We sell pool-care products under our own brand and want to add a cordless robotic pool cleaner, made for us under contract. Our customers own private pools and want neither a cable in the water nor a machine that must be turned over to be emptied.

1. Volume is 30,000 a year. Aim for €160 ex works with battery, without charger.
2. It cleans floor, walls and waterline of pools up to 12 × 6 m and 0.5 to 4 m deep, with slope breaks of up to 20° in the floor. It covers all of it in ordered lanes within one charge, and runs 2.5 hours.
3. It must scrub algae film loose, not only suck.
4. It moves 12 m³/h of water, holds back dirt above 200 microns and stores 3 litres. The dirt comes out from above and mustn't fall back when the pump stops.
5. Size at most 480 × 450 × 260 mm; dry mass at most 9 kg.
6. The user lifts it out one-handed. Allow 170 N at the handle, as it comes up full of water; most of that must run out within 10 seconds. The dirt container's own grip carries 20 N.
7. IP68 at 4 m. Nothing in the water above 30 V DC. Our existing charger, 25.2 V and 2 A, must fit; its round plug is 6.3 mm across and takes two 1.2 mm pins, 2.8 mm apart.
8. The owner can replace the battery with household tools, without opening any other dry space.
9. A 12 mm test finger can't reach the pump's moving parts.
10. It lives in chlorinated or salt water up to 35 °C, and dries in full sun.
11. The maker is an appliance contractor with a press shop, machining, electronics assembly, plastics and rubber moulding, sheet-metal work and extrusion. Foundries, spring makers, die cutters and motor suppliers are within reach.

The designer's answer:

**What the pool asks for**

The largest pool has 72 m² of floor and, if it's 4 m deep all round, 144 m² of wall. In 2.5 hours a 279 mm brush at 0.2 m/s sweeps about 500 m², so there are 2.3 passes' worth for overlap and turns. That settles speed and brush width together. An ultrasonic sensor in the nose and a gyroscope on the main board help to keep the lanes in order; the sensor alone would lose the heading wherever no wall returns its echo.

The deep end settles the running gear. On four wheels 290 mm apart, with the side rails 13 mm up, a slope break sharper than about 10° grounds them, and I'm asked for 20°. Tracks can carry the machine across the edge: their lower run yields 2 mm and then bears on the side covers' rims, where it rubs. They also steer by speed difference, with no steering joint. At that length between axles the machine is 430 mm long.

**Holding on to a wall**

Water enters under the belly and leaves straight up through the lid, so the jet presses the tracks to whatever surface they're on. I considered a slanted jet at the tail that also propels, but it would push badly on a wall. The 60 mm impeller sits near the middle, so both ends are pressed. Its blades advance 58 mm a turn; at 2,500 rpm over 2,510 mm² that's 6.0 l/s without slip, against 3.3 l/s needed.

Through the 55 mm ring of the outlet guard, 3.3 l/s leaves at 1.4 m/s and pushes with only 4.6 N, a little more where the guard's bars narrow it. The machine weighs 7.51 kg and displaces about 7.28 litres, so I estimate the submerged weight at 2.3 N, trimmed with 0.43 litre of foam floats high in the nose and two small stainless bars low on the floor. With 0.19 litre of foam and bars of 45 × 64 mm it would be 7.5 N. At a friction of 0.5 the jet's 4.6 N × 0.5 = 2.3 N just holds the machine at a standstill, so suction at the intake must add grip. This is the first thing to test. Climbing at 0.2 m/s adds nearly 2 N of drag on 0.09 m² of front, and at the waterline the nose and part of its floats come out of the water, with up to 4.2 N of lift, so suction must still make up the difference in both. At that friction the climb takes about 9 N of push in all, and holding still at the waterline up to 13 N. The intake's share has to be worked out before release; if it's too small, a narrower outlet must speed up the jet.

The submerged weight acts roughly 80 mm behind the middle, and together with the jet's push roughly 15 mm, so both ends stay pressed. But it's a small difference between large sums: 1% of the mass is 0.7 N. The first machines must be weighed in water, end by end, and the bars' final size is set by that.

**One wet hull, three dry rooms**

Sealing the whole body would mean sealing a lid that's opened after every use. I let the hull flood and use it as the pump's suction chamber. Water rises into a basket through a silicone flap, which shuts when the pump stops, and leaves through 180 micron mesh on four walls and the lid. The basket holds about 3.7 litres. The price is leakage at the hull's seams, which I estimate at 500 mm² beside an intake of 2,650 mm²; what comes in there bypasses the mesh. Round the basket's inlet a gap of 0.3 mm lets dirty water out through another 140 mm².

All three motors and the main board share one box of glass-filled PBT, which hardly swells. Separate motor pods would need more lids and glands. At 4 m, 0.4 bar on its 292 × 151 mm floor is 1,760 N. A 3 mm floor would bow about 2 mm even with clamped edges, so eight cross-shaped pillars set floor against cover, at about 6 MPa each. Every shaft leaves through two lip seals. For the drive motors the bores are reamed after moulding, because a drafted bore would grip a seal at one end only.

The battery could have gone into the same box, but then the owner would break the motors' seal to change it. It gets its own bonded case in a pocket under the belly, with four screws and a blind-mate plug. The display's board has a small dry room of its own, under the control strip.

The charger fixes six lithium cells in series, 25.2 V when full. Three in parallel give 21.9 V × 7.8 Ah = 171 Wh, or 68 W for 2.5 hours. Two in parallel would leave 46 W, less than the 50 W pump alone. With both drives at rated load I need about 83 W, so the run time relies on the drives idling along below that.

**Two motors do the driving and the scrubbing**

A separate brush motor would cost a motor, a driver and another pair of seals. The price aim rules it out. Each 110 rpm gearmotor turns an 18-tooth pinion, a 36-tooth idler on the front axle and a double gear on the brush, whose 20 teeth drive a 74-tooth ring inside the front wheel. The wheel turns at 30 rpm and the brush at 110. The fin tips move at 0.46 m/s over a floor passing at 0.2, so they scrub. The brush is split because the two sides may turn opposite ways.

Each motor gives 0.8 N m. Times 3.7 that's 3.0 N m, of which I count on 2.4 at the wheel after gear and brush losses. At the track's 64 mm radius this pulls 38 N a side, 75 N together, about the machine's whole dry weight. The pinion's tooth force is 0.8 N m / 13.5 mm = 59 N, or 18 MPa in acetal over the 7 mm of shared width, and about 41 MPa at the current limit; the teeth's fatigue life in warm water is still to be calculated. A 688 ball bearing supports the shaft beside the seals.

The wheels run on HDPE bushes over stubs moulded with the chassis, which saves eight ball bearings that would rust. The tracks are polyurethane without cords or tensioner, moulded 6.4 mm short. I estimate 32 N in each run from that stretch. Both runs together load a stub with 64 N at 21 mm, under 2 MPa in its 24 mm tube. The slack run goes loose above 64 N of pull, though, so a track may jump teeth when a motor is jammed at full current. The current limit must come down from 1.6 A to about 1.1 A, and further by whatever tension the polyurethane loses with time, which has to be measured.

**Skin, handle and lid**

At 30,000 a year nearly everything is moulded, which the maker's plastics and rubber shops can do. Thermoformed covers would have cheaper tools, but no bosses or clips. The outer housings are ASA, mostly 2.5 mm thick, because ABS chalks in the sun; ABS does inside. The moulds ask for 1° of draft on housings and 1.25 mm inside corners. Deck and shell are separate pieces, so that each comes out of its mould with a single slide.

The handle is in the nose and the drain in the tail. When the machine is lifted the tail hangs down, and water leaves through eight windows behind a rubber flap, 4,160 mm² in all. Two 4.2 mm screws join the deck to the chassis close to the handle. The fingers pull 13 mm ahead of them, so 170 N upward puts about 92 N on each. Over 13 mm of thread that's 0.5 MPa in shear. Once the tail hangs, the same 170 N pulls forward, 101 mm above that joint; I haven't yet worked out what this puts on the screws.

The lid opens from the tail to 105°, and the basket lifts straight out. A rib 8 mm high leads the load from the basket lid's hooks to its grip.

**Leads, assembly and service**

Three sealed leads join the motor box to the charging socket, display and sensor. They end in keyed plugs with different pole counts, so none can be swapped, and none crosses a moving joint.

The motor box is built and leak-tested first. It goes into the chassis with floats and ballast, then the battery and brushes from below. Wheels and tracks follow from the sides. The basket drops in, the three leads are plugged, and the finished top is lowered and held by eight screws from below. Changing a brush sleeve means taking off side covers, tracks, front wheels and brush gears, and unscrewing the centre support; I accept that for the saved motor.

**Check**

The model that follows still lacks the seals at the hull's seams and the basket's inlet, and the flaps on the hull's air holes; it can't be released until all of them are in.

- Price: not costed; parts, tools and assembly must be added up against the €160 before release. The shared drive, plain bushes and tracks without tensioners serve it.
- Coverage: 2.3 passes on paper; real lanes, slope breaks, walls and waterline to be tested.
- Run time: to be tested. About 2.1 hours at full rated load, 2.5 if the average stays under 68 W. If it doesn't, 3.4 Ah cells must replace the 2.6 Ah ones.
- Scrubbing: to be tested.
- Flow of 12 m³/h: to be tested.
- Dirt container: met, 3.7 litres for the 3 asked, emptied from above. The flap's hold on dirt is to be tested.
- Filter: met at the basket, with 180 micron mesh for dirt above 200; missed for the water that leaks in at the hull's seams and air holes or out at the 0.3 mm gap round the basket's inlet, which isn't filtered. The seams need soft seals, that inlet a rubber lip and the air holes light rubber flaps that only let air out. Their sections, and their seats on the curved skin and in the 2 mm between the inlet and the basket's ribs, have to be worked out; what still leaks, and whether the hull then drains in time, has to be measured.
- Size: met, 430 × 400 × 231 mm over tracks, side covers and charging cap, within 480 × 450 × 260.
- Mass: met, 7.51 kg of the 9 allowed.
- Lift of 170 N, draining in 10 seconds and 20 N at the basket's grip: to be tested.
- IP68 at 4 m: to be tested.
- Voltage: met, 25.2 V at most, under the 30 V limit.
- Charger: the socket has the right pins, 1.2 mm thick and 2.8 mm apart. Its 6.4 mm bore leaves the 6.3 mm plug 0.1 mm of play, to be checked against both parts' tolerances.
- Battery change: met, four cross-head screws, no lead to unplug and no other dry room to open.
- Test finger: met. Gaps are about 7 mm at the pump's inlet and under 8 mm at its outlet, too narrow for 12 mm.
- Water and sun: to be tested, above all acetal under heavy chlorine dosing, and the cells' heat in the dark hull. The latch spring is still 304 steel, which pits in salt water; it must become 316.

design.py (build123d, millimetres) builds the pieces and their assembly, and ends with product, the parts list, where each made piece names the folder of its shop programs. Its other words: bodies: what moves as one, the first standing still; joins: how the copies of a body hold; joints: a tree, each at 0 in the pose drawn; after: joints that move first; holds_by: the pair that keeps a setting, or hand, or load; lifts_off: kept on by its weight, or free to be pulled out; stops: copies that meet at the end of a range; couples: gears, screws, belts and cables; rolls: how it runs on the floor; springs: their two ends; cables: drawn only; order: each copy with the way it comes from, and how far; show: about six seconds of the product at work; comes_out: pulls right out; along: threaded on before the wire is fixed; limbs: a latch, tab or flap that bends as part of its piece; yearly: how many are made in a year; spec: the ratings, loads, sizes and flows of such a product; drives: what moves each axis. Part 1 of 4:

FILE: design.py
"""Cordless tracked pool cleaner. The nose points to -y; right is +x, as seen from the front."""

import math
from functools import cache

from build123d import *


WALL = 2.5
DRAFT = 1  # degrees, on housings
FINE_DRAFT = 0.6  # on ribs, bosses and bores
SHUT_OFF = 4  # on edges along which the mould's halves meet
COVE = WALL / 2  # radius of inside corners
SEAM = 0.3  # between the lid and its neighbours
LEAD_IN = 0.6  # chamfer at the mouth of a bore
HALF_BODY = 160
SIDES = (-1, 1)


def polar(radius, degrees):
    return radius * math.cos(math.radians(degrees)), radius * math.sin(math.radians(degrees))


# ---------------------------------------------------------------- skin
# Control rings of the right half, each from the middle plane outward.
NOSE_RINGS = [
    [(0, -207.6, 60), (60, -206.3, 60), (115, -202.4, 60), (150, -198.8, 60), (160.2, -197.5, 60), (160.2, -186, 60),
     (160.2, -120, 60), (160.2, -75, 60), (160.2, -55, 60), (160.2, -20, 60), (160.2, 15, 60), (160.2, 50, 60), (160.2, 215, 60)],
    [(0, -206.8, 95), (60, -205.4, 95), (115, -201, 95), (147, -196.5, 95), (159.7, -193, 95), (159.7, -178, 93),
     (159.8, -120, 89), (159.8, -75, 85), (159.8, -55, 85), (159.8, -20, 90), (159.8, 15, 95), (159.8, 50, 99), (159.8, 215, 99)],
    [(0, -205.4, 128), (60, -204, 128), (112, -198.5, 128), (140, -192.5, 128), (156, -185, 127), (158.5, -165, 124), (159.3, -120, 117),
     (159.4, -75, 110), (159.4, -55, 110), (159.4, -20, 120), (159.4, 15, 130), (159.4, 50, 138), (159.4, 215, 138)],
    [(0, -201.5, 161), (60, -200, 161), (108, -194, 160.5), (131, -187, 159.5), (146, -176, 157), (151, -152, 151.5),
     (155.5, -118, 145), (158.8, -75, 135), (159, -55, 135), (159, -20, 150), (159, 15, 164), (159, 50, 177), (159, 215, 177)],  # the shoulder's crease
    [(0, -187.5, 170.5), (55, -186, 170.5), (100, -180, 170), (123, -174, 168.5), (138, -164, 164.8), (142, -142, 160.6),
     (146, -115, 156), (152, -75, 145), (153.5, -55, 145), (157, -20, 160), (158.2, 15, 174), (158.2, 50, 187), (158.2, 215, 187)],  # foot of the handle wall
    [(0, -174, 235), (55, -172.5, 235), (100, -166, 235), (116, -160, 235), (126, -151, 235), (129, -133, 235), (133, -112, 235),
     (140, -75, 235), (144, -55, 235), (153, -20, 235), (157.2, 15, 235), (157.2, 50, 235), (157.2, 215, 235)],
]
CREASE, FOOT = 3, 4  # places of those two rings
CANOPY_RINGS = {  # height: plan, from the tail forward
    60: [(0, 204.8), (70, 203.9), (145, 200.5), (208, 196), (218, 160), (222, 100), (218, 0), (219, -80), (220, -150), (220, -215)],
    90: [(0, 203.9), (66, 203), (135, 199.6), (196, 194), (208, 155), (212, 100), (205, 0), (206, -80), (207, -150), (207, -215)],
    120: [(0, 202.5), (61, 201.5), (121, 197.8), (179, 186), (192, 150), (195, 100), (189, 0), (190, -80), (191, -150), (191, -215)],
    150: [(0, 199), (56, 198), (107, 194), (157, 178), (171, 145), (173, 100), (170, 0), (171, -80), (172, -150), (172, -215)],
    180: [(0, 194), (50, 193), (94, 189), (133, 171), (144, 140), (147, 100), (151, 0), (150.5, -80), (151, -150), (151, -215)],
    210: [(0, 188), (45, 187), (81, 183), (108, 164), (113, 135), (114, 100), (126, 0), (130.5, -80), (131, -150), (132, -215)],
    240: [(0, 181), (40, 180), (68, 176), (80, 157), (81, 130), (82, 100), (93, 0), (97, -80), (97, -150), (97, -215)],
}
CORNER = 3  # place of the tail's corner in those rings
ROOF_ROWS = [  # y, height in the middle, crown, hollow flank, slope of the eaves, half width of the plateau
    (-220, 194, 7, 0, 0, 69), (-190, 212.7, 8.4, 0, 0.05, 69), (-175, 221.9, 9.2, 0, 0.16, 69), (-160, 226.9, 8.7, 0, 0.3, 69),
    (-142, 229, 8.6, 0, 0.42, 69), (-105, 227.5, 6, 0, 0.22, 69), (-60, 225.7, 5.4, 0.2, 0.05, 69),
    (-10, 222.6, 4.8, 2.8, 0, 70), (45, 219.5, 4, 6.6, 0, 69), (100, 215.6, 3.6, 9.6, 0, 65),
    (135, 211.2, 3.6, 8.4, 0, 60), (165, 204, 3.8, 4.2, 0, 53), (190, 194, 4, 0.6, 0, 46), (215, 181, 4, 0, 0, 44)]
ROOF_EDGE, EAVES_X, ROOF_BLEND = 120, 108, 8
FLANK_RINGS = [  # height, how far the fender stands out from the flank, y of its nose
    (60, 0, 40), (90, 0, 40), (114, 2, 40), (131, 7, 41), (141, 12.5, 43), (148.5, 17.5, 47), (153, 13, 55), (155.5, 4, 50), (162, 0.5, 46),
    (175, 0, 45), (193, 0, 45), (215, 0, 45), (240, 0, 45)]
FENDER_TAIL = (0.1, 0.9)  # how much of that the tail's corner takes
FENDER_NOSE = [(1.08, 13), (1.02, 1), (0.18, -5), (0, -24)]  # and the nose, that far behind its y
FENDER_EDGE = [(-30, 166.5), (5, 166.5, 20), (26, 159.5, 40), (47, 146, 12), (215, 146)]  # seen from the side
FENDER_HEEL = [(158.4, 128), (164.2, 143.8, 11), (182, 148)]  # where it runs into the tail, seen from behind
SIDE_SEAM = [(-240, 72), (-184, 72), (-150, 128), (-30, 128), (-5, 134), (160, 134), (186, 71), (240, 71)]  # on the chassis
SIDE_WALL = [(158.5, 40), (160.3, 215)], [(157.9, 40), (156.1, 215)]  # under a fender, outer and inner face
FRONT_SEAM = [(156, 60), (156, 72), (148, 72, 10), (132, 81.5, 20), (62, 81.5, 16), (42, 125.5, 14)]
FRONT_SEAM_Y = -190
LID_SEAM = [(-68.5, 240), (-51, 198, 14), (215, 172)]
DECK_SEAM = [(9, 40), (0, 165, 20), (-7, 189, 8), (-20, 200)]  # at the fender's root
RECESS = [(64, 185), (49, 123, 17)]  # round the latch
RECESS_Y = 187.3
LID_LIP = [(62, 180), (45, 148, 14)]
LIP_FLARE = [(195, 160), (196.6, 160), (203, 149.2), (203, 147.6), (200.6, 147.6)]
HANDLE = [(103.5, 208, 8), (85, 172.5, 20)]
SCOOP_ROWS = [(-190, 100, 206.3, 7, 83, 173.8, 18), (-170, 97.5, 205.9, 7, 80, 176.3, 17),
              (-152, 93, 205.4, 6, 76, 179, 15), (-139, 86, 204, 5, 72, 183, 11), (-133, 77, 200, 4, 68, 189, 5)]  # y, upper corner, lower corner
FINGER_POCKET = [(50, -168, 1), (49.6, -146, 1)]
HOOK_NOTCH = [(42, 173), (26, 167.3, 40)]  # in the shoulder, under the handle
HOOK_NOTCH_Y = -187.2
GROOVE_AT, GROOVE_R, GROOVE_HALF = (-125, 239), 17, 78  # for the thumb
STRIP_Y, STRIP_HALF, STRIP_W = -83, 92.5, 33
BUTTON_L, BUTTON_W = 42, 23
PORT_AT, CAP_D, STRAP_W, STRAP_Y = (-77, -84), 27, 10, -108
DECK_VENT, LID_VENT = (80, -105.5), (69, 45)
AIR_SLITS, SLIT_W = [(0, -172, 12), (-93.5, -130, 6.5), (93.5, -130, 6.5)], 1.4  # in the deck: x, y, length
PUMP_Y, OUTLET_D, OUTLET_BLEND = -18, 61.5, 1.2
POD_BASE, POD_FACE, POD_FACE_Y = [(41, 122, 7), (54, 87, 6)], [(36.5, 117, 4), (47, 93.3, 3.5)], -209.3
POD_BEVEL, SONAR_Z, SONAR_D = 1.8, 105.4, 19.4
SONAR_L, POD_SCREW_X = 9, 24
RETAINER_Y = POD_FACE_Y + SONAR_L + 2
COVER_FACE = [(0, 197), (20, 196.4, 60), (29, 194, 6), (32, 191, 1.5), (55, 198.5, 10), (60.5, 200, 1.5), (60.6, 197.4)]  # side cover: radius, x
COVER_BACK = [(55.5, 196.2), (34, 188.6), (29, 188.6), (27.3, 192, 4), (20, 194.1, 40), (0, 194.7)]

# ---------------------------------------------------------------- running gear
AXLE_Y, AXLE_Z = 145, 70
TRACK_X, TRACK_W, TRACK_R, TRACK_INNER_R = 162, 38, 66, 62.75
# The track is moulded 6.4 shorter than its path, so each end is drawn this far into its wheel
TRACK_STRETCH = 1.6  # 0.6% in polyurethane of 95 Shore A: 32 N in each run, against 38 N of rated pull
RIB_H, RIB_ROOT, RIB_TIP = 4, 4.6, 2.4
TOOTH_PITCH, TOOTH_H, TOOTH_TIP, TOOTH_ROOT = 10, 2.5, 3.4, 4.7
WHEEL_TEETH = 40
PITCH_R = WHEEL_TEETH * TOOTH_PITCH / (2 * math.pi)
TRACK_TEETH = WHEEL_TEETH + 4 * AXLE_Y // TOOTH_PITCH
MODULE, PRESSURE_ANGLE, BACKLASH, GEAR_W = 1.5, 20, 0.3, 8
PINION_TEETH, BRIDGE_TEETH, BRUSH_TEETH, RING_TEETH = 18, 36, 20, 74
GEAR_CENTRES = MODULE * (PINION_TEETH + BRIDGE_TEETH) / 2
BRUSH_ANGLE, MOTOR_ANGLE = 228, 30  # round the front axle, from +y toward +z
BRUSH_AT = (polar(GEAR_CENTRES, BRUSH_ANGLE)[0] - AXLE_Y, polar(GEAR_CENTRES, BRUSH_ANGLE)[1] + AXLE_Z)
MOTOR_AT = (polar(GEAR_CENTRES, MOTOR_ANGLE)[0] - AXLE_Y, polar(GEAR_CENTRES, MOTOR_ANGLE)[1] + AXLE_Z)
GEAR_X = 165.5  # inner face of the first gear plane
WHEEL_FLANGE, WHEEL_ROOT_R, WHEEL_RIM_R = 3, 60, 57.7
WHEEL_W, WHEEL_SKIRT = 2 * GEAR_W + WHEEL_FLANGE + WALL, GEAR_X - TRACK_X  # the skirt carries the track's inner edge
STUB_L, STUB_D, STUB_BORE, STUB_BOSS, STUB_LUG = 27.3, 24, 19.4, 8.6, (16.6, 20, -1.5, 1.5)
BUSH_STEP, BUSH_BRIDGE_D, BUSH_WHEEL_D, BUSH_FLANGE_D, RUNNING_PLAY = 14, 31, 28.5, 39, 0.4
COVER_POST_Y, COVER_POST_D, CLIP_Y, CLIP_R, CLIP_W, CLIP_T, CLIP_BARB = 55, 12, 68, 31.8, 12, 2.8, 1
BRUSH_R, SLEEVE_R, CORE_R = 40.2, 21, 18  # as moulded, with straight fins; fitted, they reach about 1 below the tracks and bend on the floor
SLEEVE_BORE = 35  # the sleeve is moulded smaller than its core, and is drawn into it
FIN_ROWS, FIN_T, FIN_GAP, FIN_LEAD, FIN_GAP_X = 20, 1.5, 10.3, 46.6, 26.5
FIN_X, CORE_X = (2.3, 139.5), (6.5, 135)
CORE_KEY, KEYWAY = 1.4, 2  # over the core's radius; the gate's stub lies in the gap
CORE_BORE, PLUG_DEPTH, PLUG_KEY, PLUG_END_X, PLUG_HUB_X = 32.8, 14, 4, 142.5, 145
HEXAGON, JOURNAL_D, BRUSH_PIN_D, BRUSH_PIN_L = 9, 12, 6, 28
JOURNAL_L, JOURNAL_PLAY, JOURNAL_X = 20, 0.1, GEAR_X - 1.2  # the plain bush, and the seat of its flange
SUPPORT_T, SUPPORT_HUB, SUPPORT_SCREW = 3, 4.2, (10, -117.5)

# ---------------------------------------------------------------- chassis
RAIL_Z, FLOOR_Z, SIDE_R, BAY_HALF = 13, 17, 62, 146
HULL_ROWS = [(5, 160, -206.8, 203.2), (80, 160, -206.8, 204.1), (140, 160, -205.2, 204.8)]  # height, half width, nose, tail
ROOM_ROWS = [(5, 156.6, -202.4, 200.5), (150, 158.1, -204, 202.1)]
NOSE_BOW, TAIL_BOW = 10, 6
BAY_ROWS = [(-216, 75.6), (-203, 75.6), (-192, 79), (-180, 83.8), (-120, 83.8)]  # y, height of the brush bay
BAY_R, BAY_CORNER = 43, 14
GRILLE_SIDE = [(140, 17), (165, 17, 46), (193.2, 33.4, 46), (198.8, 54.3), (210, 73), (220, 73), (220, 0), (140, 0)]
GRILLE_REAR = [(149, 5), (120, 64, 22)]
TAIL_ROUND, TAIL_LEAN, TAIL_SWEEP = (200.7, 42), 10, 3.8  # the lower tail: y and radius of its corner, degrees from upright, degrees in plan
SLOTS, SLOT_PITCH, SLOT_W, SLOT_Y, SLOT_TOP, SLOT_END = 16, 16.4, 8.8, 171, 53, [(143, 5), (116.5, 24)]
SHELL_SCREWS = {"front": (151, -154.5, 106, 36), "side": (147.5, 36, 140, 36), "corner": (147, 192, 71, 36), "tail": (57, 193, 112, 29)}  # x, y, joint face, pilot depth
POST_SEAT, WELL_D, TOWER_FOOT = 3, 8.7, 35
COLUMNS = [((142.5, 155.6, -159, -140), SHELL_SCREWS["front"][2]), ((149, 156.6, 135, 155), 97)]  # behind the axles: hollow, top
INTAKE, THROAT_TOP = (-80, 80, 78, 96, 6), 40
SCRAPER_Z, SCRAPER_SCREWS = 3.5, [(90, 87), (45, 104)]
SCRAPER_T, SLEEVE_D, CLAMP_Z = 2, 6.4, 13.3  # the clamp squeezes the flange by 0.3
DRAIN_Y, DRAIN_HALF, DRAIN_Z, DRAIN_FOOT = 166, 132, (FLOOR_Z, 64), (122, 157, 32)
DRAIN_PLUGS, DRAIN_PLUG_Z, DRAIN_WINDOW_Z = (-100, -50, 0, 50, 100), 58, (30, 52)
DRAIN_LUG, DRAIN_PLAY, DRAIN_SILL_T, DRAIN_SILL_Z = 6, 0.1, 1.8, 25  # ahead of the drain frame
BALLAST_X, BALLAST_YS, BALLAST_Z, BALLAST, BALLAST_HOLE = 130, (-62, -26), 30, (10, 50, 10), 4.2
BASKET_RIBS = [(99, 36, 150), (30, 36, 60)]  # the basket stands on these
SPIGOT_Z, SPIGOT_PLAY = (31, 34), 0.3
FLOAT, FLOAT_Z, FLOAT_POST = (-90, 14, -12, 29, 54), 114, (120, -176, 145)  # about its post

# ---------------------------------------------------------------- motor box, pump and battery
BOX, BOX_Z, BOX_WALL, BOX_FLANGE = (-146, 146, -134, 17, 7), (66, 120), 3, 9.5
BOX_SCREWS = [(x, y) for x in (-136, -68, 0, 68, 136) for y in (-139, 22)] + [(x, y) for x in (-151, 151) for y in (-80, -28)]
BOX_FEET, BOX_FOOT_Z = [(x, y) for x in (-128, 128) for y in (-85, -3)], 51
PILLARS = [(s * x, y) for x, y in ((96, -42), (29, -48), (86, -87.5), (30, -87.5)) for s in SIDES]  # between floor and cover, against 0.4 bar
PILLAR_W, PILLAR_T, PILLAR_HOLE = 8, 2.6, 10
COVER_RIBS = (-124, -90), [(-132, -124, 12), (-40, -124, -90), (40, -124, -90), (71, -90, 12), (132, -124, 12)]  # across: y; along: x and its ends
GASKET_W, GASKET_H, GROOVE_W, GROOVE_DEPTH = 2.4, 3, 3.6, 2.4
MOTOR_X, MOTOR_D, GEARBOX_L, MOTOR_L, MOTOR_PCD, MOTOR_PILOT = 142.5, 36, 40, 48, 28, 14
SHAFT_D, SHAFT_END_D, SHAFT_FLAT = 8, 7, 6  # the end is thinner, so that its flat or cross hole passes inside the seals' lips
MOTOR_SEAT, SEAL_D, SEAL_W, GLAND_WALL, SEAL_LEAD, SEAL_ANGLE = 4, 16, 5, 2, 1.5, 20  # the lead-in as DIN 3760
DRIVE_PIN_D, DRIVE_PIN_L, DRIVE_PIN_Z, PINION_HUB = 3, 18, 11, 14.5  # across the gearmotor's shaft
BONDED_SEAL = (3.6, 7.5, 1)  # under each screw that enters a dry room: bore, outside, thickness
CORD, CORD_GROOVE = 1.5, (2, 1.15)  # O-rings under the connectors' flanges; width and depth of their grooves
PUMP_MOTOR_D, PUMP_MOTOR_L = 57, 47
IMPELLER_Z, IMPELLER_D, IMPELLER_HUB, IMPELLER_H, BLADES, BLADE_TWIST = 148, 60, 20, 16, 3, 100
DUCT_Z, DUCT_SCREW_R, GUARD_Z, GUARD_D = (141, 211), 42, (205, 216), 59
INLET_BARS, INLET_BAR = 24, (32.5, 37, -1, 1)  # round the duct's mouth, 7 apart
GUARD_FLANGE, GUARD_COVE, OUTLET_SEAL, OUTLET_SQUEEZE = 1.5, 0.8, (61, 70, 3), 0.9  # the foam ring: bore, outside, thickness
COLLAR_Z = DUCT_Z[1] + GUARD_FLANGE + OUTLET_SEAL[2] - OUTLET_SQUEEZE
MAIN_BOARD_AT, MAIN_BOARD, MAIN_HOLES = (-86, -38, 79), (100, 90), (45, 40)
GYROSCOPE_AT = (-10, 25)  # on the main board
BULKHEADS = {"display": (-58, -22), "charger": (-86, -22), "sonar": (-114, -22)}  # sockets in the cover, under the lid's opening
BULKHEAD_D, BULKHEAD_FACE, BULKHEAD_TAIL, LEAD_PLUG_D, LEAD_PLUG_L, LEAD_PLUG_THREAD = 10, 3, 12, 12.5, 36, 6.5  # M8 circular connectors
GLAND_RING = (12, 16, 1)  # bore, outside, thickness
CELL_D, CELL_L, CELL_PITCH, CELL_Y, CELL_COLUMNS = 18.4, 65, 19.6, -101, 9  # 18650
HOLDER_DEPTH, HOLDER_RIM, HOLDER_LIP = 10, 10.5, 1.2  # the rim: from a cell's axis
CELL_Z = FLOOR_Z + HOLDER_RIM
STRIP_T, STRIP_WIDTH = 0.3, 8
PACK, PACK_TOP, PACK_STEP_Y, PACK_STEP_Z = (-92.5, 92.5, -106.5, 2, 4), CELL_Z + CELL_PITCH + HOLDER_RIM + 0.1 + WALL, -29, 41.5
PACK_SCREWS, PACK_FLOAT = [(x, y) for x in (-103.5, 103.5) for y in (-92, -12)], 0.5  # the pack follows its plug this far
PACK_LIP, PACK_LIP_H, BOND_LINE = 1.3, 4, 0.15
PACK_BOARD_AT, PACK_BOARD, PACK_HOLES = (-26, -16, 25), (120, 26), 38
DOCK_AT, DOCK_D, DOCK_FLAT, DOCK_GAP = (62, -14), 12, 5.2, BOX_Z[0] - PACK_STEP_Z
DOCK_FLOOR, DOCK_SPARE = 6, 1.5  # of the socket; the mated plug stops short of it
BOARD_T, WIRE_HOLE = 1.6, 2.15
MAIN_PLUGS = {"left": (-14, -38), "right": (18, -38), "battery": (42, -22), "pump": (41, 20),
              "display": (38, -6), "charger": (6, -6), "sonar": (-26, -6)}  # on their boards
MAIN_PILLAR = (PILLARS[0][0] - MAIN_BOARD_AT[0], PILLARS[0][1] - MAIN_BOARD_AT[1])
PACK_PLUGS = {"cell minus": (-50, 0), "cell plus": (-28, 0), "taps": (-8, -8), "thermistor": (-21, -8), "out": (46, 0)}

# ---------------------------------------------------------------- control strip, lid and basket
TROUGH_Z, STRIP_SCREW_X, SEAL_WALL = 203, 63.5, (-58, 58, -97.5, -68.5, 5)
STRIP_POST, STRIP_POST_HOLE = (14.5, 2.5), 7  # for the strip's inner screws, from its middle; the posts pass through the board
TROUGH_RIB_H, TROUGH_RIB_OFFSET = 5.5, 5.2  # across the trough's floor, beside the strip's screws
DISPLAY_BOARD, DISPLAY_Z, DISPLAY_HOLES, DISPLAY_GLAND_X, DISPLAY_PLUG = (106, 23), 213.4, (-27, 27), 42, (12, -6.2)
PORT_Z, PORT_WELL_D, CAP_Z, CAP_TILT = 218, 14, 224.4, (-2.3, -3.7, 0)
BUTTON_Z, BUTTON_T, BUTTON_NECK, SWITCH_H = 224.6, 3, 13, 5
PORT_FLOOR, SOCKET_D, BUTTON_FLOOR, STRIP_COVE = 1.8, 8, 1.6, 0.9
STRIP_GASKET_T, STRIP_SQUEEZE, STRIP_GASKET_EDGES = 3, 0.7, (0.6, -2.6)  # 40 Shore A
LINER_EAR, EAR_T = (106, -146, 203), 3.6
DECK_SCREW, DECK_TAB, TAB_T = (149.5, 12, 137.5, 36), (143, 156.2, -1, 19, 2), 3.5  # x, y, joint face, pilot depth; the tab's plan
HINGE_X, HINGE_AT, HINGE_PIN_D, ARM_T, ARM_R, ARM_W, STOP_Y, RIB_T = 108, (-88, 212), 4, 4.4, 30.5, 12, -65, 1.8
ARM_SEAT_Z, ARM_FOOT_T, ARM_SCREWS, LID_OPENS = 207, 3.5, [(s * 6.5, y) for y in (-48, -22) for s in SIDES], 105
BRACKET_DROP, BRACKET_BASE, BRACKET_CHEEK, BRACKET_SCREW_Y, HINGE_PIN_L, LATCH_PIN_L, PIN_PLAY = 5, 3.5, 3, -3, 12, 24, 0.25
LATCH_AT, LATCH_HUB, LATCH_HALF, LATCH_OPENS, LATCH_FOOT_Z = (181, 184), 16, 23.5, 8.8, 135
CATCH_Z, POCKET_Y, LATCH_NECK, APRON_HALF = (123.4, 150), 174, 10, 67  # the pocket behind the latch
SPRING_Y, SPRING_D, SPRING_WIRE, SPRING_FITTED, SPRING_FREE = -12, 6, 0.6, 9, 13.5
OPENING = (-122, 122, -40, 169, 22)  # under the lid
BASKET, BASKET_Z, BASKET_WALL, BASKET_DRAFT, MESH_T = (-116, 116, 29, 165, 18), (22, 166), 2, 1.5, 0.3
CHIMNEY, CHIMNEY_TOP, FLAP_PLUGS, FLAP_PLUG_Y = (-97, 97, 64, 111, 6), 56, (-60, 0, 60), 71
BASKET_GRIP, GRIP_HALF, BASKET_RIM, BAR, MESH_LONG, MESH_SHORT, MESH_HIGH, MESH_LID = (45, 204), 11, 1.8, 6, 96, 48, 64, 59
BASKET_CATCH_Z = 154
GRIP_RIB_HALF, GRIP_RIB_T, GRIP_RIB_H = 15, 1.6, 8  # on the basket's lid
FLAP_T, FLAP_PLUG_D, FLAP_OPENS = 1.2, 4, {"intake": 70, "drain": 30}

# Pan-head screws for plastics: thread, pilot hole, clearance hole, boss, head, head height
LARGE, MEDIUM, SMALL = (4.2, 3.3, 4.6, 8.4, 8, 3.5), (3.5, 2.7, 3.9, 7, 6.6, 2.9), (2.9, 2.2, 3.2, 6, 5.5, 2.4)


# ---------------------------------------------------------------- sketches and solids that the pieces share
def slope(degrees):
    return math.tan(math.radians(degrees))


def mirrored(half):
    """A closed outline from its right half."""
    return [*half, *[(-p[0], *p[1:]) for p in half[::-1] if p[0]]]


def outline(points, grow=0.0):
    """A face through corners (u, v) or (u, v, radius), moved outward by grow."""
    corners = [Vector(p[0], p[1]) for p in points]
    if sum(a.cross(b).Z for a, b in zip(corners, corners[1:] + corners[:1])) < 0:
        points, corners = points[::-1], corners[::-1]
    runs = []
    for k, (point, here) in enumerate(zip(points, corners)):
        come, go = (here - corners[k - 1]).normalized(), (corners[(k + 1) % len(corners)] - here).normalized()
        turn = math.atan2(come.cross(go).Z, come.dot(go))
        out = Vector(come.Y + go.Y, -come.X - go.X).normalized()
        here = here + out * (grow / math.cos(turn / 2))
        if len(point) > 2 and point[2]:
            radius = max(point[2] + math.copysign(1, turn) * grow, 0.2)
            leg = radius * abs(math.tan(turn / 2))
            runs.append([here - come * leg, here - out * math.copysign(radius / math.cos(turn / 2) - radius, turn), here + go * leg])
        else:
            runs.append([here])
    edges = []
    for run, following in zip(runs, runs[1:] + runs[:1]):
        if len(run) > 1:
            edges.append(Edge.make_three_point_arc(*run))
        if (following[0] - run[-1]).length > 1e-6:
            edges.append(Edge.make_line(run[-1], following[0]))
    return Face(Wire(edges))


def oblong(u0, u1, v0, v1, radius=0):
    return [(u0, v0, radius), (u1, v0, radius), (u1, v1, radius), (u0, v1, radius)]


def level(axis, at):
    """The sketch plane across an axis, with the other two coordinates in their usual order."""
    return {"x": Plane.YZ.offset(at), "y": Plane.XZ.offset(-at), "z": Plane.XY.offset(at)}[axis]


def prism(points, axis, start, end, draft=0.0, grow=0.0):
    """An outline drawn at start and carried along the axis to end; with draft it narrows on the way."""
    first = level(axis, start) * outline(points, grow)
    if not draft:
        return Solid.extrude(first, level(axis, end).origin - level(axis, start).origin)
    last = level(axis, end) * outline(points, grow - abs(end - start) * slope(draft))
    return Solid.make_loft([first.outer_wire(), last.outer_wire()], ruled=True)


def post(at, diameter, start, end, draft=FINE_DRAFT, axis="z"):
    """A boss or a core pin: it has that diameter at end, and widens toward start."""
    base = level(axis, start).from_local_coords((*at, 0))
    plane = Plane(base, z_dir=level(axis, end).origin - level(axis, start).origin)
    if not draft:
        return Solid.make_cylinder(diameter / 2, abs(end - start), plane)
    return Solid.make_cone(diameter / 2 + abs(end - start) * slope(draft), diameter / 2, abs(end - start), plane)


def turned(points):
    """An outline of (radius, z) revolved about z."""
    return Solid.revolve(Plane.XZ * outline(points), 360, Axis.Z)


def stadium(u, v, length, width):
    return oblong(u - length / 2, u + length / 2, v - width / 2, v + width / 2, width / 2 - 0.5)


def boss(at, screw, root, face, axis="z"):
    return post(at, screw[3], root, face, axis=axis)


def pilot(at, screw, face, depth, axis="z"):
    """The cored hole that a screw cuts its thread in; depth has the sign of the way it goes."""
    return post(at, screw[1] + 0.1 - 2 * abs(depth) * slope(FINE_DRAFT), face - math.copysign(0.1, depth), face + depth, axis=axis)


def clearance(at, screw, start, end, axis="z"):
    return post(at, screw[2], start, end, axis=axis)


def lead_in(at, diameter, face, depth, axis="z", angle=45):
    """The chamfer at a bore's mouth; depth has the sign of the way in."""
    past = math.copysign(0.1, depth)
    return post(at, diameter - 0.2 * slope(angle), face - past, face + depth + past, angle, axis)


def waisted(points, axis, middle, half, draft=FINE_DRAFT):
    """An outline carried both ways from a parting plane, with draft."""
    rims = [(level(axis, middle + s * half) * outline(points, -abs(s) * half * slope(draft))).outer_wire() for s in (-1, 0, 1)]
    return Solid.make_loft(rims, ruled=True)


def trimmed(features, skin):
    """Bosses and ribs, cut off where they run into a wall."""
    return (Part() + features & skin).solids()


def edges_in(shape, x=(-300, 300), y=(-300, 300), z=(-300, 300)):
    """The edges that lie wholly between these limits."""
    def within(edge):
        box = edge.bounding_box()
        return all(low - 0.1 < a and b < high + 0.1 for (low, high), a, b in zip((x, y, z), box.min, box.max))

    return shape.edges().filter_by(within)


def both(shape):
    """A feature of the right side, and its mirror image."""
    return [shape, shape.mirror(Plane.YZ)]


def ring(half):
    """A smooth open line round the body from its control points, closed by a chord."""
    points = [(-x, y, z) for x, y, z in half[:0:-1]] + list(half)
    curve = Edge.make_bspline(points, [0] * 3 + list(range(len(points) - 2)) + [len(points) - 3] * 3, 3)
    return Wire([curve, Edge.make_line(points[-1], points[0])])


def inward(half, k):
    """The level direction into the body at a ring's control point."""
    before, after = half[k - 1] if k else (-half[1][0], half[1][1]), half[min(k + 1, len(half) - 1)]
    a, b = Vector(*half[k][:2]) - Vector(*before[:2]), Vector(*after[:2]) - Vector(*half[k][:2])
    way = (a.normalized() + (b if b.length else a).normalized()).normalized()
    return Vector(-way.Y, way.X) * math.copysign(1, half[-1][1] - half[0][1]) / way.dot(a.normalized()) ** 0.5


def skinned(*bands):
    """A solid from bands of rings, smooth within a band and creased between them."""
    faces = [face for band in bands for face in Shell.make_loft([ring(r) for r in band], ruled=len(band) == 2).faces()]
    return Solid(Shell([*faces, Face(ring(bands[0][0])), Face(ring(bands[-1][-1]))])).fix()


@cache
def nose(inset=0.0):
    """Apron, shoulder and handle wall, and the side walls behind them."""
    rings = [[tuple(Vector(p) + inward(r, k) * inset - Vector(0, 0, 0.55 * inset * (n in (CREASE, FOOT)))) for k, p in enumerate(r)]
             for n, r in enumerate(NOSE_RINGS)]
    return skinned(rings[:CREASE + 1], rings[CREASE:FOOT + 1], rings[FOOT:])


@cache
def roof(inset=0.0):
    """All that lies under the top surface: a crowned plateau between hollow flanks, and a brow that droops toward its corners."""
    sections = []
    for y, top, crown, hollow, droop, plateau in ROOF_ROWS:
        spots = [0, plateau / 2, plateau - 3, plateau, plateau + 3, (2 * plateau + ROOF_EDGE) / 3, (plateau + 2 * ROOF_EDGE) / 3, ROOF_EDGE - 2, ROOF_EDGE + 14, 170, 250]
        fall = lambda x: (crown * (x / ROOF_EDGE) ** 2 + droop * max(x - EAVES_X, 0)
                          + hollow * (1 - (1 - min(max(x - plateau, 0) / (ROOF_EDGE + 5 - plateau), 1)) ** 2))
        curve = ring([(x, y, top - inset - fall(x)) for x in spots]).edges().filter_by(GeomType.BSPLINE)[0]
        a, b = curve @ 0, curve @ 1
        sections.append(Wire([curve, *Wire.make_polygon([b, (b.X, y, 40), (a.X, y, 40), a], close=False).edges()]))
    return Solid.make_loft(sections)


def flank_ring(z, flare, nose_y):
    """The canopy's plan at any height, with the fender's flare."""
    near = sorted(CANOPY_RINGS, key=lambda h: abs(h - z))[:4]
    shares = {h: math.prod((z - other) / (h - other) for other in near if other != h) for h in near}
    plan = [sum((Vector(CANOPY_RINGS[h][k]) * share for h, share in shares.items()), Vector(0, 0, z)) for k in range(len(CANOPY_RINGS[near[0]]))]
    tail, (corner, bend, rear, middle), front = plan[:CORNER], plan[CORNER:CORNER + 4], plan[CORNER + 4:]
    side = lambda y, share: Vector(middle.X + (rear.X - middle.X) * (y - middle.Y) / (rear.Y - middle.Y) + share * flare, y, z)
    return [*tail, *[p + (share * flare, 0, 0) for p, share in zip((corner, bend), FENDER_TAIL)], side((bend.Y + rear.Y) / 2, 1), side(rear.Y - 10, 1),
            *[side(nose_y + y, share) for share, y in FENDER_NOSE], side(-20, 0), *front]


def eased(rings):
    """Twice as many rings, with the corners between them rounded off."""
    halves = [[(p + q) / 2 for p, q in zip(a, b)] for a, b in zip(rings, rings[1:])]
    rounded = [[(p + q * 2 + r) / 4 for p, q, r in zip(*three)] for three in zip(halves, rings[1:], halves[1:])]
    return [rings[0], *[r for pair in zip(halves, [*rounded, rings[-1]]) for r in pair]]


def sunk(rings, inset):
    """The same rings, that far under their surface. The first and the last stay level."""
    def along(line, k):
        runs = [(line[n + 1] - line[n]).normalized() for n in (k - 1, k) if 0 <= n < len(line) - 1]
        return sum(runs, Vector()).normalized()

    def moved(n, k):
        way = (along(rings[n], k) if k else Vector(1, 0, 0)).cross(along([r[k] for r in rings], n)).normalized()
        if n in (0, len(rings) - 1):
            way = Vector(way.X, way.Y) / (1 - way.Z ** 2) - (0, 0, n == 0)
        return rings[n][k] + (way if k < len(rings[n]) - 1 else Vector(way.X, -1, way.Z)) * inset

    return [[moved(n, k) for k in range(len(r))] for n, r in enumerate(rings)]


@cache
def flanks(inset=0.0):
    """The sloping sides and the tail. Over the rear of each track the side sweeps out into a fender, whose rim and nose turn down."""
    return Solid.make_loft([ring([tuple(p) for p in r]) for r in sunk(eased([flank_ring(*row) for row in FLANK_RINGS]), inset)])


@cache
def canopy(inset=0.0):
    """The flanks, blended into the roof."""
    body = (flanks(inset) & roof(inset)).solid()
    return body.fillet(ROOF_BLEND - inset, [body.edges().filter_by(lambda e: e.bounding_box().min.Z > 150).sort_by(SortBy.LENGTH)[-1]])


def under(line, grow=0.0, half=260, to=0):
    """All that lies between a line, seen from the side, and the height to."""
    return prism([*line, (line[-1][0], to), (line[0][0], to)], "x", -half, half, grow=grow)


def lid_region(grow=0.0):
    return prism([*LID_SEAM, (LID_SEAM[-1][0], LID_SEAM[0][1])], "x", -260, 260, grow=grow)


def deck_region(grow=0.0):
    return prism([*DECK_SEAM, (DECK_SEAM[-1][0], 250), (-230, 250), (-230, DECK_SEAM[0][1])], "x", -260, 260, grow=grow)


# ---------------------------------------------------------------- chassis
def hull(rows):
    """Straight sides between a bowed nose and a bowed tail."""
    plans = []
    for z, x, nose_y, tail_y in rows:
        a, b, c, d = (-x, nose_y + NOSE_BOW, z), (x, nose_y + NOSE_BOW, z), (x, tail_y - TAIL_BOW, z), (-x, tail_y - TAIL_BOW, z)
        plans.append(Wire([Edge.make_three_point_arc(a, (0, nose_y, z), b), Edge.make_line(b, c),
                           Edge.make_three_point_arc(c, (0, tail_y, z), d), Edge.make_line(d, a)]))
    return Solid.make_loft(plans, ruled=True)


def side_profile(inset=0.0):
    """The underside seen from the side: rails between an arc about the front axle and the rounded tail."""
    radius, (tail, corner) = SIDE_R - inset, TAIL_ROUND
    rounded = prism(oblong(-AXLE_Y - radius, 400, AXLE_Z - radius, 260, radius), "x", -170, 170)
    rails = Plane.YZ * outline([(-230, RAIL_Z), (tail, RAIL_Z, corner), (tail + (160 - RAIL_Z) * slope(TAIL_LEAN), 160), (-230, 160)], -inset)
    half = Solid.extrude(rails, (171, -171 * slope(TAIL_SWEEP), 0))
    return rounded & half.fuse(half.mirror(Plane.YZ))


def bay(grow=0.0):
    """The brush bay, and the belly between the rails."""
    arches = [(level("y", y) * outline(mirrored([(BAY_HALF + 0.8, 0), (BAY_HALF, top, BAY_CORNER)]), grow)).outer_wire() for y, top in BAY_ROWS]
    back = BRUSH_AT[0] + BAY_R
    profile = [(-230, -10), (back + 0.6, -10), (back - 0.4, BRUSH_AT[1] + BAY_R + 0.5, BAY_R), (-230, BRUSH_AT[1] + BAY_R + 0.5)]
    hood = Solid.make_loft(arches, ruled=True) & prism(profile, "x", -170, 170, grow=grow)
    return hood + prism(mirrored([(BAY_HALF + 0.4, 0), (BAY_HALF, FLOOR_Z, 0 if grow else COVE)]), "y", BRUSH_AT[0], 220, grow=grow)


def grille_recess(grow=0.0):
    return prism(GRILLE_SIDE, "x", -170, 170, grow=grow) & prism(mirrored(GRILLE_REAR), "y", 157, 230, grow=grow)


def battery_pocket(grow=0.0):
    pocket = prism(oblong(*PACK), "z", FLOOR_Z - 5, PACK_TOP + 1.3 + grow, DRAFT, BOND_LINE + PACK_LIP + PACK_FLOAT + 0.3 + grow)
    return pocket.fillet(2 * COVE + grow, pocket.edges().group_by(Axis.Z)[-1])


def throat(grow=0.0):
    return prism(oblong(*INTAKE), "z", FLOOR_Z - 5, THROAT_TOP + (0 if grow else 3), DRAFT, grow)


def drain_slots():
    middles = [(k - (SLOTS - 1) / 2) * SLOT_PITCH for k in range(SLOTS)]
    foot, (x, radius) = SLOT_END
    arch = prism(mirrored([foot, (x, SLOT_TOP, radius)]), "y", SLOT_Y - 5, 220)
    x, y = SHELL_SCREWS["tail"][:2]
    towers_left = both(prism(oblong(x - WELL_D, x + WELL_D, y - WELL_D, y), "z", TOWER_FOOT, SLOT_TOP + 1) - tower_window())
    return [(prism(oblong(u - SLOT_W / 2, u + SLOT_W / 2, SLOT_Y, 215), "z", 10, SLOT_TOP + 2, FINE_DRAFT, 0.2) & arch).cut(*towers_left) for u in middles]


def drain_end_wall():
    """The drain frame's shelf lies on it, behind a lug that takes the pump's suction."""
    top = DRAIN_Z[1] + WALL
    wall = prism(oblong(DRAIN_HALF + 0.4, DRAIN_HALF + 3.1, DRAIN_Y - DRAIN_LUG, 200), "z", 14, top, FINE_DRAFT)
    return wall - prism(oblong(0, HALF_BODY, DRAIN_Y - DRAIN_PLAY, 210), "z", DRAIN_Z[1], top + 1, -FINE_DRAFT)


def drain_sill():
    """The drain frame's lower edge bears on it."""
    return prism(oblong(-DRAIN_HALF - 1, DRAIN_HALF + 1, DRAIN_Y - DRAIN_SILL_T, DRAIN_Y), "z", 14, DRAIN_SILL_Z, FINE_DRAFT)


def tower_window():
    """A slot runs on through each screw tower of the tail, and narrows upward there."""
    x, y = 3.5 * SLOT_PITCH, SHELL_SCREWS["tail"][1]
    return prism(oblong(x - SLOT_W / 2, x + SLOT_W / 2, y - 8, y + 3), "z", TOWER_FOOT - 5, SLOT_TOP + 0.5, SHUT_OFF, 5 * slope(SHUT_OFF))


def towers():
    """Hollow posts, cored from below: x, y, top, wall. They carry the shell's tail, the floats and the motor box."""
    return [(*SHELL_SCREWS["corner"][:3], 2.1), (*SHELL_SCREWS["tail"][:3], 1.6), (*FLOAT_POST, 2.1), *[(*at, BOX_FOOT_Z, 2.1) for at in BOX_FEET if at[0] > 0]]


def columns(grow=0.0):
    """Hollow columns that take the axles' bending; the front one is also the driver's way to the deck's screw, beside the brush."""
    return [half for (x0, x1, *ends), top in COLUMNS
            for half in both(prism(oblong(x0, x1 + 3 * grow, *ends, 2), "z", 5, top - POST_SEAT * (1 - grow / 2.2), FINE_DRAFT, grow + (top - 5) * slope(FINE_DRAFT)))]


def side_channel(grow=0.0):
    """The side wall dents in, so that the driver reaches the shell's side screw."""
    x, y, z, _ = SHELL_SCREWS["side"]
    plan = [(x - 4.8, y - 4.8, 4.5), (170, y - 5.3), (170, y + 5.3), (x - 4.8, y + 4.8, 4.5)]
    return prism(plan, "z", 5, z if grow else z - POST_SEAT, FINE_DRAFT, grow + 1.2)


def inner_side(z):
    """Where the side wall's inner face lies at a height."""
    (z0, x0, *_), (z1, x1, *_) = ROOM_ROWS
    return x0 + (x1 - x0) * (z - z0) / (z1 - z0)


def side_openings():
    """What the side slide forms through the right wall."""
    y, z = MOTOR_AT
    half = SEAL_D / 2 + GLAND_WALL + 0.25
    clips = [oblong(u * CLIP_Y - CLIP_W / 2, u * CLIP_Y + CLIP_W / 2, AXLE_Z + v * (CLIP_R - 3.4), AXLE_Z + v * (CLIP_R + 0.15))
             for u in SIDES for v in SIDES]
    flare = (140 - z) * slope(SHUT_OFF)
    return [prism([(y - half - flare, 140), (y - half, z), (y - half, z - half, half - 0.1), (y + half, z - half, half - 0.1), (y + half, z), (y + half + flare, 140)], "x", 154, 165),
            post(BRUSH_AT, JOURNAL_D + 2, BAY_HALF - 3, GEAR_X, 0, "x"), lead_in(BRUSH_AT, JOURNAL_D + 2, JOURNAL_X, -LEAD_IN, "x"),
            *[prism(clip, "x", 154, 165) for clip in clips]]


def pod_holes():
    return [post((x, SONAR_Z), d, -212, -199, axis="y") for x, d in ((0, SONAR_D + 4.6), (-POD_SCREW_X, SMALL[3] + 0.5), (POD_SCREW_X, SMALL[3] + 0.5))]


def hood_slot():
    return prism(oblong(-SUPPORT_T / 2 - 0.15, SUPPORT_T / 2 + 0.15, BRUSH_AT[0] - 6, BRUSH_AT[0] + 8), "z", 78, 88)


def stub_lugs(start, end, grow=0.0):
    """They key a wheel bush to the chassis."""
    return both(prism(oblong(*STUB_LUG), "z", start, end, grow=grow))


def axle_stub():
    """About z: a tube on a flared foot, with the screw's boss on four ribs inside it."""
    tube = post((0, 0), STUB_D, -1, STUB_L) + post((0, 0), STUB_D, -0.1, 1.2, 45)
    ribs = [prism(oblong(-a, a, -b, b), "z", -1, STUB_L - 0.3, FINE_DRAFT) for a, b in ((STUB_D / 2 - 1, 1), (1, STUB_D / 2 - 1))]
    stub = (tube - post((0, 0), STUB_BORE, STUB_L + 1, 0.2)).fuse(post((0, 0), STUB_BOSS, -1, STUB_L), *ribs)
    return [stub - pilot((0, 0), LARGE, STUB_L, 1 - STUB_L), *stub_lugs(-1, 1.3)]


def on_axis(side, x, at, angle=0):
    """The place of a piece whose z points outward along an axle."""
    return Plane((side * x, *at), x_dir=(0, *polar(1, angle)), z_dir=(side, 0, 0)).location


@cache
def chassis_room():
    room = (hull(ROOM_ROWS) & side_profile(WALL)) - bay(WALL) - grille_recess(WALL) - battery_pocket(WALL)
    room = room.cut(throat(2.2), *both(side_channel(2.2)), *columns(2.2)).solid()
    sides = [e for x in ((-HALF_BODY, -156), (156, HALF_BODY)) for e in edges_in(room, x=x) if e.center().Z < ROOM_ROWS[-1][0] - 1]
    room = room.fillet(COVE, [*sides, *(edges_in(room, z=(RAIL_Z, RAIL_Z + WALL)) - sides)])
    floor, hood = (FLOOR_Z + WALL,) * 2, BRUSH_AT[0] + BAY_R
    return room.fillet(COVE, edges_in(room, x=(-100, 100), z=floor) + edges_in(room, y=(hood, hood + 2 * WALL), z=floor).sort_by(SortBy.LENGTH)[-1])


def basket_spigot():
    """It stands inside the basket's chimney, so that the dirty water goes into the basket and not under it; its rim leads the basket on."""
    low, knee, top = FLOOR_Z + 1, *SPIGOT_Z
    outer = lambda z: -BASKET_WALL - SPIGOT_PLAY - (z - BASKET_Z[0]) * slope(BASKET_DRAFT)
    rims = [(level("z", z) * outline(oblong(*CHIMNEY), grow)).outer_wire() for z, grow in ((low, outer(low)), (knee, outer(knee)), (top, outer(knee) - 1))]
    return Solid.make_loft(rims, ruled=True) - prism(oblong(*CHIMNEY), "z", top + 1, low - 1, DRAFT, outer(knee) - 2)


def floor_bosses():
    """Bosses on the floor whose screws come from below."""
    return [(s * x, y) for x, y in (*SCRAPER_SCREWS, SUPPORT_SCREW) for s in SIDES] + PACK_SCREWS


def over_rim():
    """All that lies above the chassis' side and tail walls."""
    inside = prism(mirrored([(154, 0), (154, SIDE_SEAM[-3][1]), (151.5, 170)]), "y", -250, 150)
    return under(SIDE_SEAM, to=160) - inside

def make_chassis():
    with BuildPart() as chassis:
        add(hull(HULL_ROWS) & side_profile())
        add([bay(), grille_recess(), battery_pocket()], mode=Mode.SUBTRACT)
        add(chassis_room(), mode=Mode.SUBTRACT)
        # the rim that deck and shell stand on
        add(prism(oblong(-170, 170, SIDE_SEAM[0][1], 160), "y", -220, FRONT_SEAM_Y) - prism(mirrored(FRONT_SEAM), "y", -221, FRONT_SEAM_Y + 1),
            mode=Mode.SUBTRACT)
        add(over_rim(), mode=Mode.SUBTRACT)
        # spigot and posts
        add(basket_spigot())
        fillet(edges_in(chassis, x=CHIMNEY[:2], y=CHIMNEY[2:4], z=(FLOOR_Z + WALL,) * 2) - edges_in(chassis, y=(INTAKE[2] - 5, INTAKE[3] + 5), x=(INTAKE[0] - 5, INTAKE[1] + 5)), COVE)
        posts = [post((x, y), WELL_D + 2 * wall, 14, z) for x, y, z, wall in towers()]
        posts.append(drain_end_wall())
        inside = (hull([(5, 159, -205, 202.2), (160, 159, -205, 203.8)]) & side_profile(1)) - bay(1) - grille_recess(1)
        add([t for tower in posts for solid in (tower & inside).solids() for t in both(solid)])
        add(trimmed([drain_sill()], inside))
        add([boss(at, MEDIUM, FLOOR_Z + 1, FLOOR_Z + 13) for at in floor_bosses()])
        add([b for y in BALLAST_YS for b in both(boss((BALLAST_X, y), MEDIUM, FLOOR_Z + 1, BALLAST_Z))])
        add(both(boss(DRAIN_FOOT[:2], MEDIUM, FLOOR_Z + 2, DRAIN_FOOT[2])))
        add([rib for x, *ends in BASKET_RIBS for rib in both(prism(oblong(x - 1, x + 1, *ends), "z", FLOOR_Z + 1, BASKET_Z[0], DRAFT))])
        # axle stubs and the side covers' sockets
        add([on_axis(s, HALF_BODY, (u * AXLE_Y, AXLE_Z)) * solid for solid in axle_stub() for s in SIDES for u in SIDES])
        add(both(post(BRUSH_AT, JOURNAL_D + 7, HALF_BODY - 1, JOURNAL_X, axis="x")))  # carries the plain bush up to the gear
        socket = post((0, 0), COVER_POST_D + 4, -1, 7) - post((0, 0), COVER_POST_D + 0.2, 8, 0)
        add([on_axis(s, HALF_BODY, (u * COVER_POST_Y, AXLE_Z)) * socket for s in SIDES for u in SIDES])
        # openings
        add([throat(), *both(side_channel()), *columns(), *[o for opening in side_openings() for o in both(opening)], *pod_holes(), hood_slot()], mode=Mode.SUBTRACT)
        add(drain_slots(), mode=Mode.SUBTRACT)
        wells = [w for x, y, z, _ in towers() for w in both(post((x, y), WELL_D, 5, z - POST_SEAT))]
        add(wells + both(post((SHELL_SCREWS["tail"][0], SHELL_SCREWS["tail"][1] + 3), WELL_D - 0.6, 40, SLOT_TOP + 6)), mode=Mode.SUBTRACT)
        holes = [h for x, y, z, _ in SHELL_SCREWS.values() for h in both(clearance((x, y), LARGE, z + 1, z - POST_SEAT - 1))]
        holes += [clearance(at, LARGE, BOX_FOOT_Z + 1, BOX_FOOT_Z - POST_SEAT - 1) for at in BOX_FEET]
        holes += [pilot(at, MEDIUM, FLOOR_Z, 11.5) for at in floor_bosses()]
        holes += [h for y in BALLAST_YS for h in both(pilot((BALLAST_X, y), MEDIUM, BALLAST_Z, -10.5))]
        holes += both(pilot(DRAIN_FOOT[:2], MEDIUM, DRAIN_FOOT[2], -12))
        add(holes + [post(DOCK_AT, DOCK_D + 12, PACK_TOP - 1, PACK_TOP + 6)], mode=Mode.SUBTRACT)
    return chassis.part


# ---------------------------------------------------------------- shell, deck and lid
def latch_recess(grow=0.0):
    depth = [(RECESS_Y + 0.5, 110), (225, 110), (225, 195), (RECESS_Y - 0.6, 195)]
    return prism(mirrored(RECESS), "y", 170, 220, grow=grow) & prism(depth, "x", -90, 90, grow=grow)


def hook_notch(grow=0.0):
    depth = [(-215, 160), (HOOK_NOTCH_Y - 0.9, 160), (HOOK_NOTCH_Y + 0.4, 180), (-215, 180)]
    return prism(mirrored(HOOK_NOTCH), "y", -210, -180, grow=grow) & prism(depth, "x", -50, 50, grow=grow)


def lid_opening():
    return prism(oblong(*OPENING), "z", 165, 205, DRAFT)


def finger_room(grow=0.0):
    """Behind the latch: a fingertip goes in under it, and its hook catches under the roof."""
    return prism(oblong(-LATCH_HALF - 1, LATCH_HALF + 1, *CATCH_Z), "y", RECESS_Y + 2, POCKET_Y + 1 - grow, FINE_DRAFT, grow)


def latch_niche(grow=0.0):
    """Over that roof: the hook comes down through it."""
    return prism(oblong(-LATCH_HALF - 1.4, LATCH_HALF + 1.4, POCKET_Y, RECESS_Y + 4), "z", 180, CATCH_Z[1] + WALL - grow, DRAFT, grow)


def latch_housing():
    """It shuts both off from the pump's suction."""
    plan = oblong(-LATCH_HALF - 1.4 - WALL, LATCH_HALF + 1.4 + WALL, POCKET_Y - WALL, RECESS_Y - 1)
    return prism(plan, "z", 178, CATCH_Z[0] - WALL, DRAFT) - lid_region(WALL / 2)


def handle_opening(grow=0.0):
    return prism(mirrored(HANDLE), "y", -200, -160, FINE_DRAFT, grow + 0.2)


def between_tracks():
    """Under the fenders the side walls lean in toward the bottom."""
    return prism(mirrored(SIDE_WALL[0]), "y", -230, 230)


def shell_room(inset):
    return flanks(inset).cut(lid_region(inset), latch_recess(inset))


def under_fender():
    """The room between the right fender and the side wall."""
    room = (flanks(WALL) - between_tracks()).solids().sort_by(Axis.X)[-1]
    return room.fillet(COVE, [room.edges().filter_by(lambda e: e.center().Z > AXLE_Z + TRACK_R).sort_by(SortBy.LENGTH)[-1]])


def shell_bosses():
    """For the screws from the chassis and through the deck's tabs: x, y, joint face, pilot depth."""
    return [DECK_SCREW, *[SHELL_SCREWS[name] for name in ("side", "corner", "tail")]]


def tie(x, y, top, bottom):
    """A rib from a boss to the side wall."""
    return prism(oblong(x + 3, HALF_BODY - 2, y - 1.2, y + 1.2), "z", top, bottom, FINE_DRAFT)


def make_shell():
    """Sides, fenders and tail, with the ledge that the lid shuts on."""
    room = ((flanks(WALL) - lid_region(WALL)) & prism(mirrored(SIDE_WALL[1]), "y", -30, 230)).solid()
    room = room.fillet(COVE, room.edges().filter_by(lambda e: e.center().Y > 0 and e.center().Z > AXLE_Z))
    arches = under(FENDER_EDGE).cut(between_tracks(), prism(mirrored(FENDER_HEEL), "y", AXLE_Y, 230))
    with BuildPart() as shell:
        add(flanks().cut(lid_region(), deck_region(SEAM / 2), latch_recess(), under(SIDE_SEAM), arches))
        add([room - latch_recess(WALL), *both(under_fender())], mode=Mode.SUBTRACT)
        add(latch_housing())
        add([lid_opening(), finger_room(), latch_niche()], mode=Mode.SUBTRACT)
        # bosses and their ribs
        features = [boss((x, y), LARGE, 190, z) for x, y, z, _ in shell_bosses()] + [tie(x, y, 180, z + 2) for x, y, z, _ in shell_bosses()[:2]]
        features += [prism(oblong(x - 2.6, x + 2.6, y + 2, 204), "z", z + 39, z + 0.5, FINE_DRAFT) for x, y, z, _ in shell_bosses()[2:]]
        add([f for feature in trimmed(features, shell_room(WALL / 2)).filter_by(lambda f: f.volume > 300) for f in both(feature)])
        add([h for x, y, z, depth in shell_bosses() for h in both(pilot((x, y), LARGE, z, depth))], mode=Mode.SUBTRACT)
    return shell.part


def thumb_groove(grow=0.0):
    radius, half = GROOVE_R + grow, GROOVE_HALF + GROOVE_R + grow
    return Location((0, *GROOVE_AT), (0, 90, 0)) * turned([(0, -half), (radius, -half, radius - 1), (radius, half, radius - 1), (0, half)])


def trough(grow=0.0):
    """The control strip lies in this."""
    well = prism(stadium(0, STRIP_Y, 2 * STRIP_HALF, STRIP_W), "z", 235, TROUGH_Z - grow, FINE_DRAFT, grow + 0.1)
    return well.fillet(1.1 + grow, well.edges().group_by(Axis.Z)[0])


def strip_posts(middle=STRIP_Y):
    return [(s * STRIP_POST[0], middle + STRIP_POST[1]) for s in SIDES]


def trough_ribs():
    """They carry the pull of the strip's screws from the trough's floor to its walls."""
    places, half = [STRIP_SCREW_X - TROUGH_RIB_OFFSET, *[STRIP_POST[0] + s * TROUGH_RIB_OFFSET for s in SIDES]], STRIP_W / 2 + 1
    return [prism(oblong(x - RIB_T / 2, x + RIB_T / 2, STRIP_Y - half, STRIP_Y + half, 0.6), "z", TROUGH_Z - 0.5, UNDER_TROUGH - TROUGH_RIB_H, FINE_DRAFT)
            for x in places]


def deck_holes():
    x, y = DECK_VENT
    return [post((DISPLAY_GLAND_X, STRIP_Y), 12.2, TROUGH_Z + 1, TROUGH_Z - 4), post(PORT_AT, 16, TROUGH_Z + 1, TROUGH_Z - 4),
            *both(clearance((STRIP_SCREW_X, STRIP_Y), MEDIUM, TROUGH_Z + 1, TROUGH_Z - 4)),
            *[clearance(at, SMALL, TROUGH_Z + 1, TROUGH_Z - 4) for at in strip_posts()],
            prism(oblong(PORT_AT[0] - STRAP_W / 2, PORT_AT[0] + STRAP_W / 2, STRAP_Y - 1.1, STRAP_Y + 1.1), "z", 230, 221.5),
            *[prism(oblong(u - length / 2, u + length / 2, v - SLIT_W / 2, v + SLIT_W / 2), "z", 228, 217) for u, v, length in AIR_SLITS],
            *[prism(oblong(x + s * 1, x + s * 4, y - 1.5, y + 1.5, 1), "z", 230, 220.5) for s in SIDES]]


def bracket_screws(gap):
    return [(s * (gap / 2 + BRACKET_CHEEK + 4.2), BRACKET_SCREW_Y) for s in SIDES]


def rib(x0, x1, y0, y1, bottom):
    """Under the roof, between two points of the plan."""
    return prism(oblong(x0 - RIB_T / 2, x1 + RIB_T / 2, y0 - RIB_T / 2, y1 + RIB_T / 2), "z", 228, bottom, FINE_DRAFT, 0.1)


def hinge_ribs(rows):
    """The open lid's arm bears on the short rib; the others carry that to the trough, the flank, the bracket and the handle."""
    z = HINGE_AT[1]
    return [rib(HINGE_X, HINGE_X, STOP_Y - 6, STOP_Y + 1.5, z), rib(STRIP_HALF - 14, ROOF_EDGE + 12, STOP_Y, STOP_Y, z + 0.2),
            rib(STRIP_HALF - 13, rows[0] - 0.3, STOP_Y - 0.4, STOP_Y + 0.2, z - 8),
            *[rib(x, x, LINER_EAR[1] + 0.5, STOP_Y + 0.5, z - BRACKET_DROP + 0.5) for x in rows],
            rib(rows[0] - 0.5, rows[1] + 0.5, LINER_EAR[1], LINER_EAR[1], z - BRACKET_DROP + 0.2)]


def deck_foot():
    """All that lies under the deck's lower edge; a tongue closes the chassis' slot above each motor shaft."""
    (y, z), top = MOTOR_AT, SIDE_SEAM[2][1]
    half = SEAL_D / 2 + GLAND_WALL
    left, right = ([(y + s * (half + (height - z) * slope(SHUT_OFF)), height) for height in (top, z + half + 0.6)] for s in SIDES)
    return under([*SIDE_SEAM[:3], *left, *right[::-1], *SIDE_SEAM[3:]]) + prism(mirrored(FRONT_SEAM), "y", -260, FRONT_SEAM_Y + 4, grow=SEAM)


def deck_room(inset):
    room = ((canopy(inset) & nose(inset)) - trough(0.88 * inset)).solid()
    room = room.fillet(COVE, edges_in(room, x=(-STRIP_HALF - 5, STRIP_HALF + 5), y=(STRIP_Y - STRIP_W, STRIP_Y + STRIP_W), z=(TROUGH_Z + 10, 240)))
    grooved = room.cut(hook_notch(inset), thumb_groove(inset)).solid()
    roof = grooved.faces().filter_by(lambda f: f.center().Z > TROUGH_Z).sort_by(SortBy.AREA)[-1]  # the groove is its foremost opening
    return grooved.fillet(COVE, roof.inner_wires().sort_by(Axis.Y)[0].edges())


def deck_tab():
    """It reaches under a boss of the shell; its cheek lies inside the shell's wall."""
    (_, outer, front, *_), (x, y, z, _) = DECK_TAB, DECK_SCREW
    cheek = prism([(front, z - 1), (y - 2, z - 1), (y - 2, z + 2), (front, z + 22)], "x", outer - 3, outer + 1)
    cheek = cheek & prism(oblong(outer - 2, outer - 0.1, -9, y), "z", z - 1, z + 23, FINE_DRAFT)
    return (prism(oblong(*DECK_TAB), "z", z - TAB_T, z, DRAFT) + cheek).cut(deck_region(-WALL / 2), clearance((x, y), LARGE, z + 1, z - TAB_T - 1))
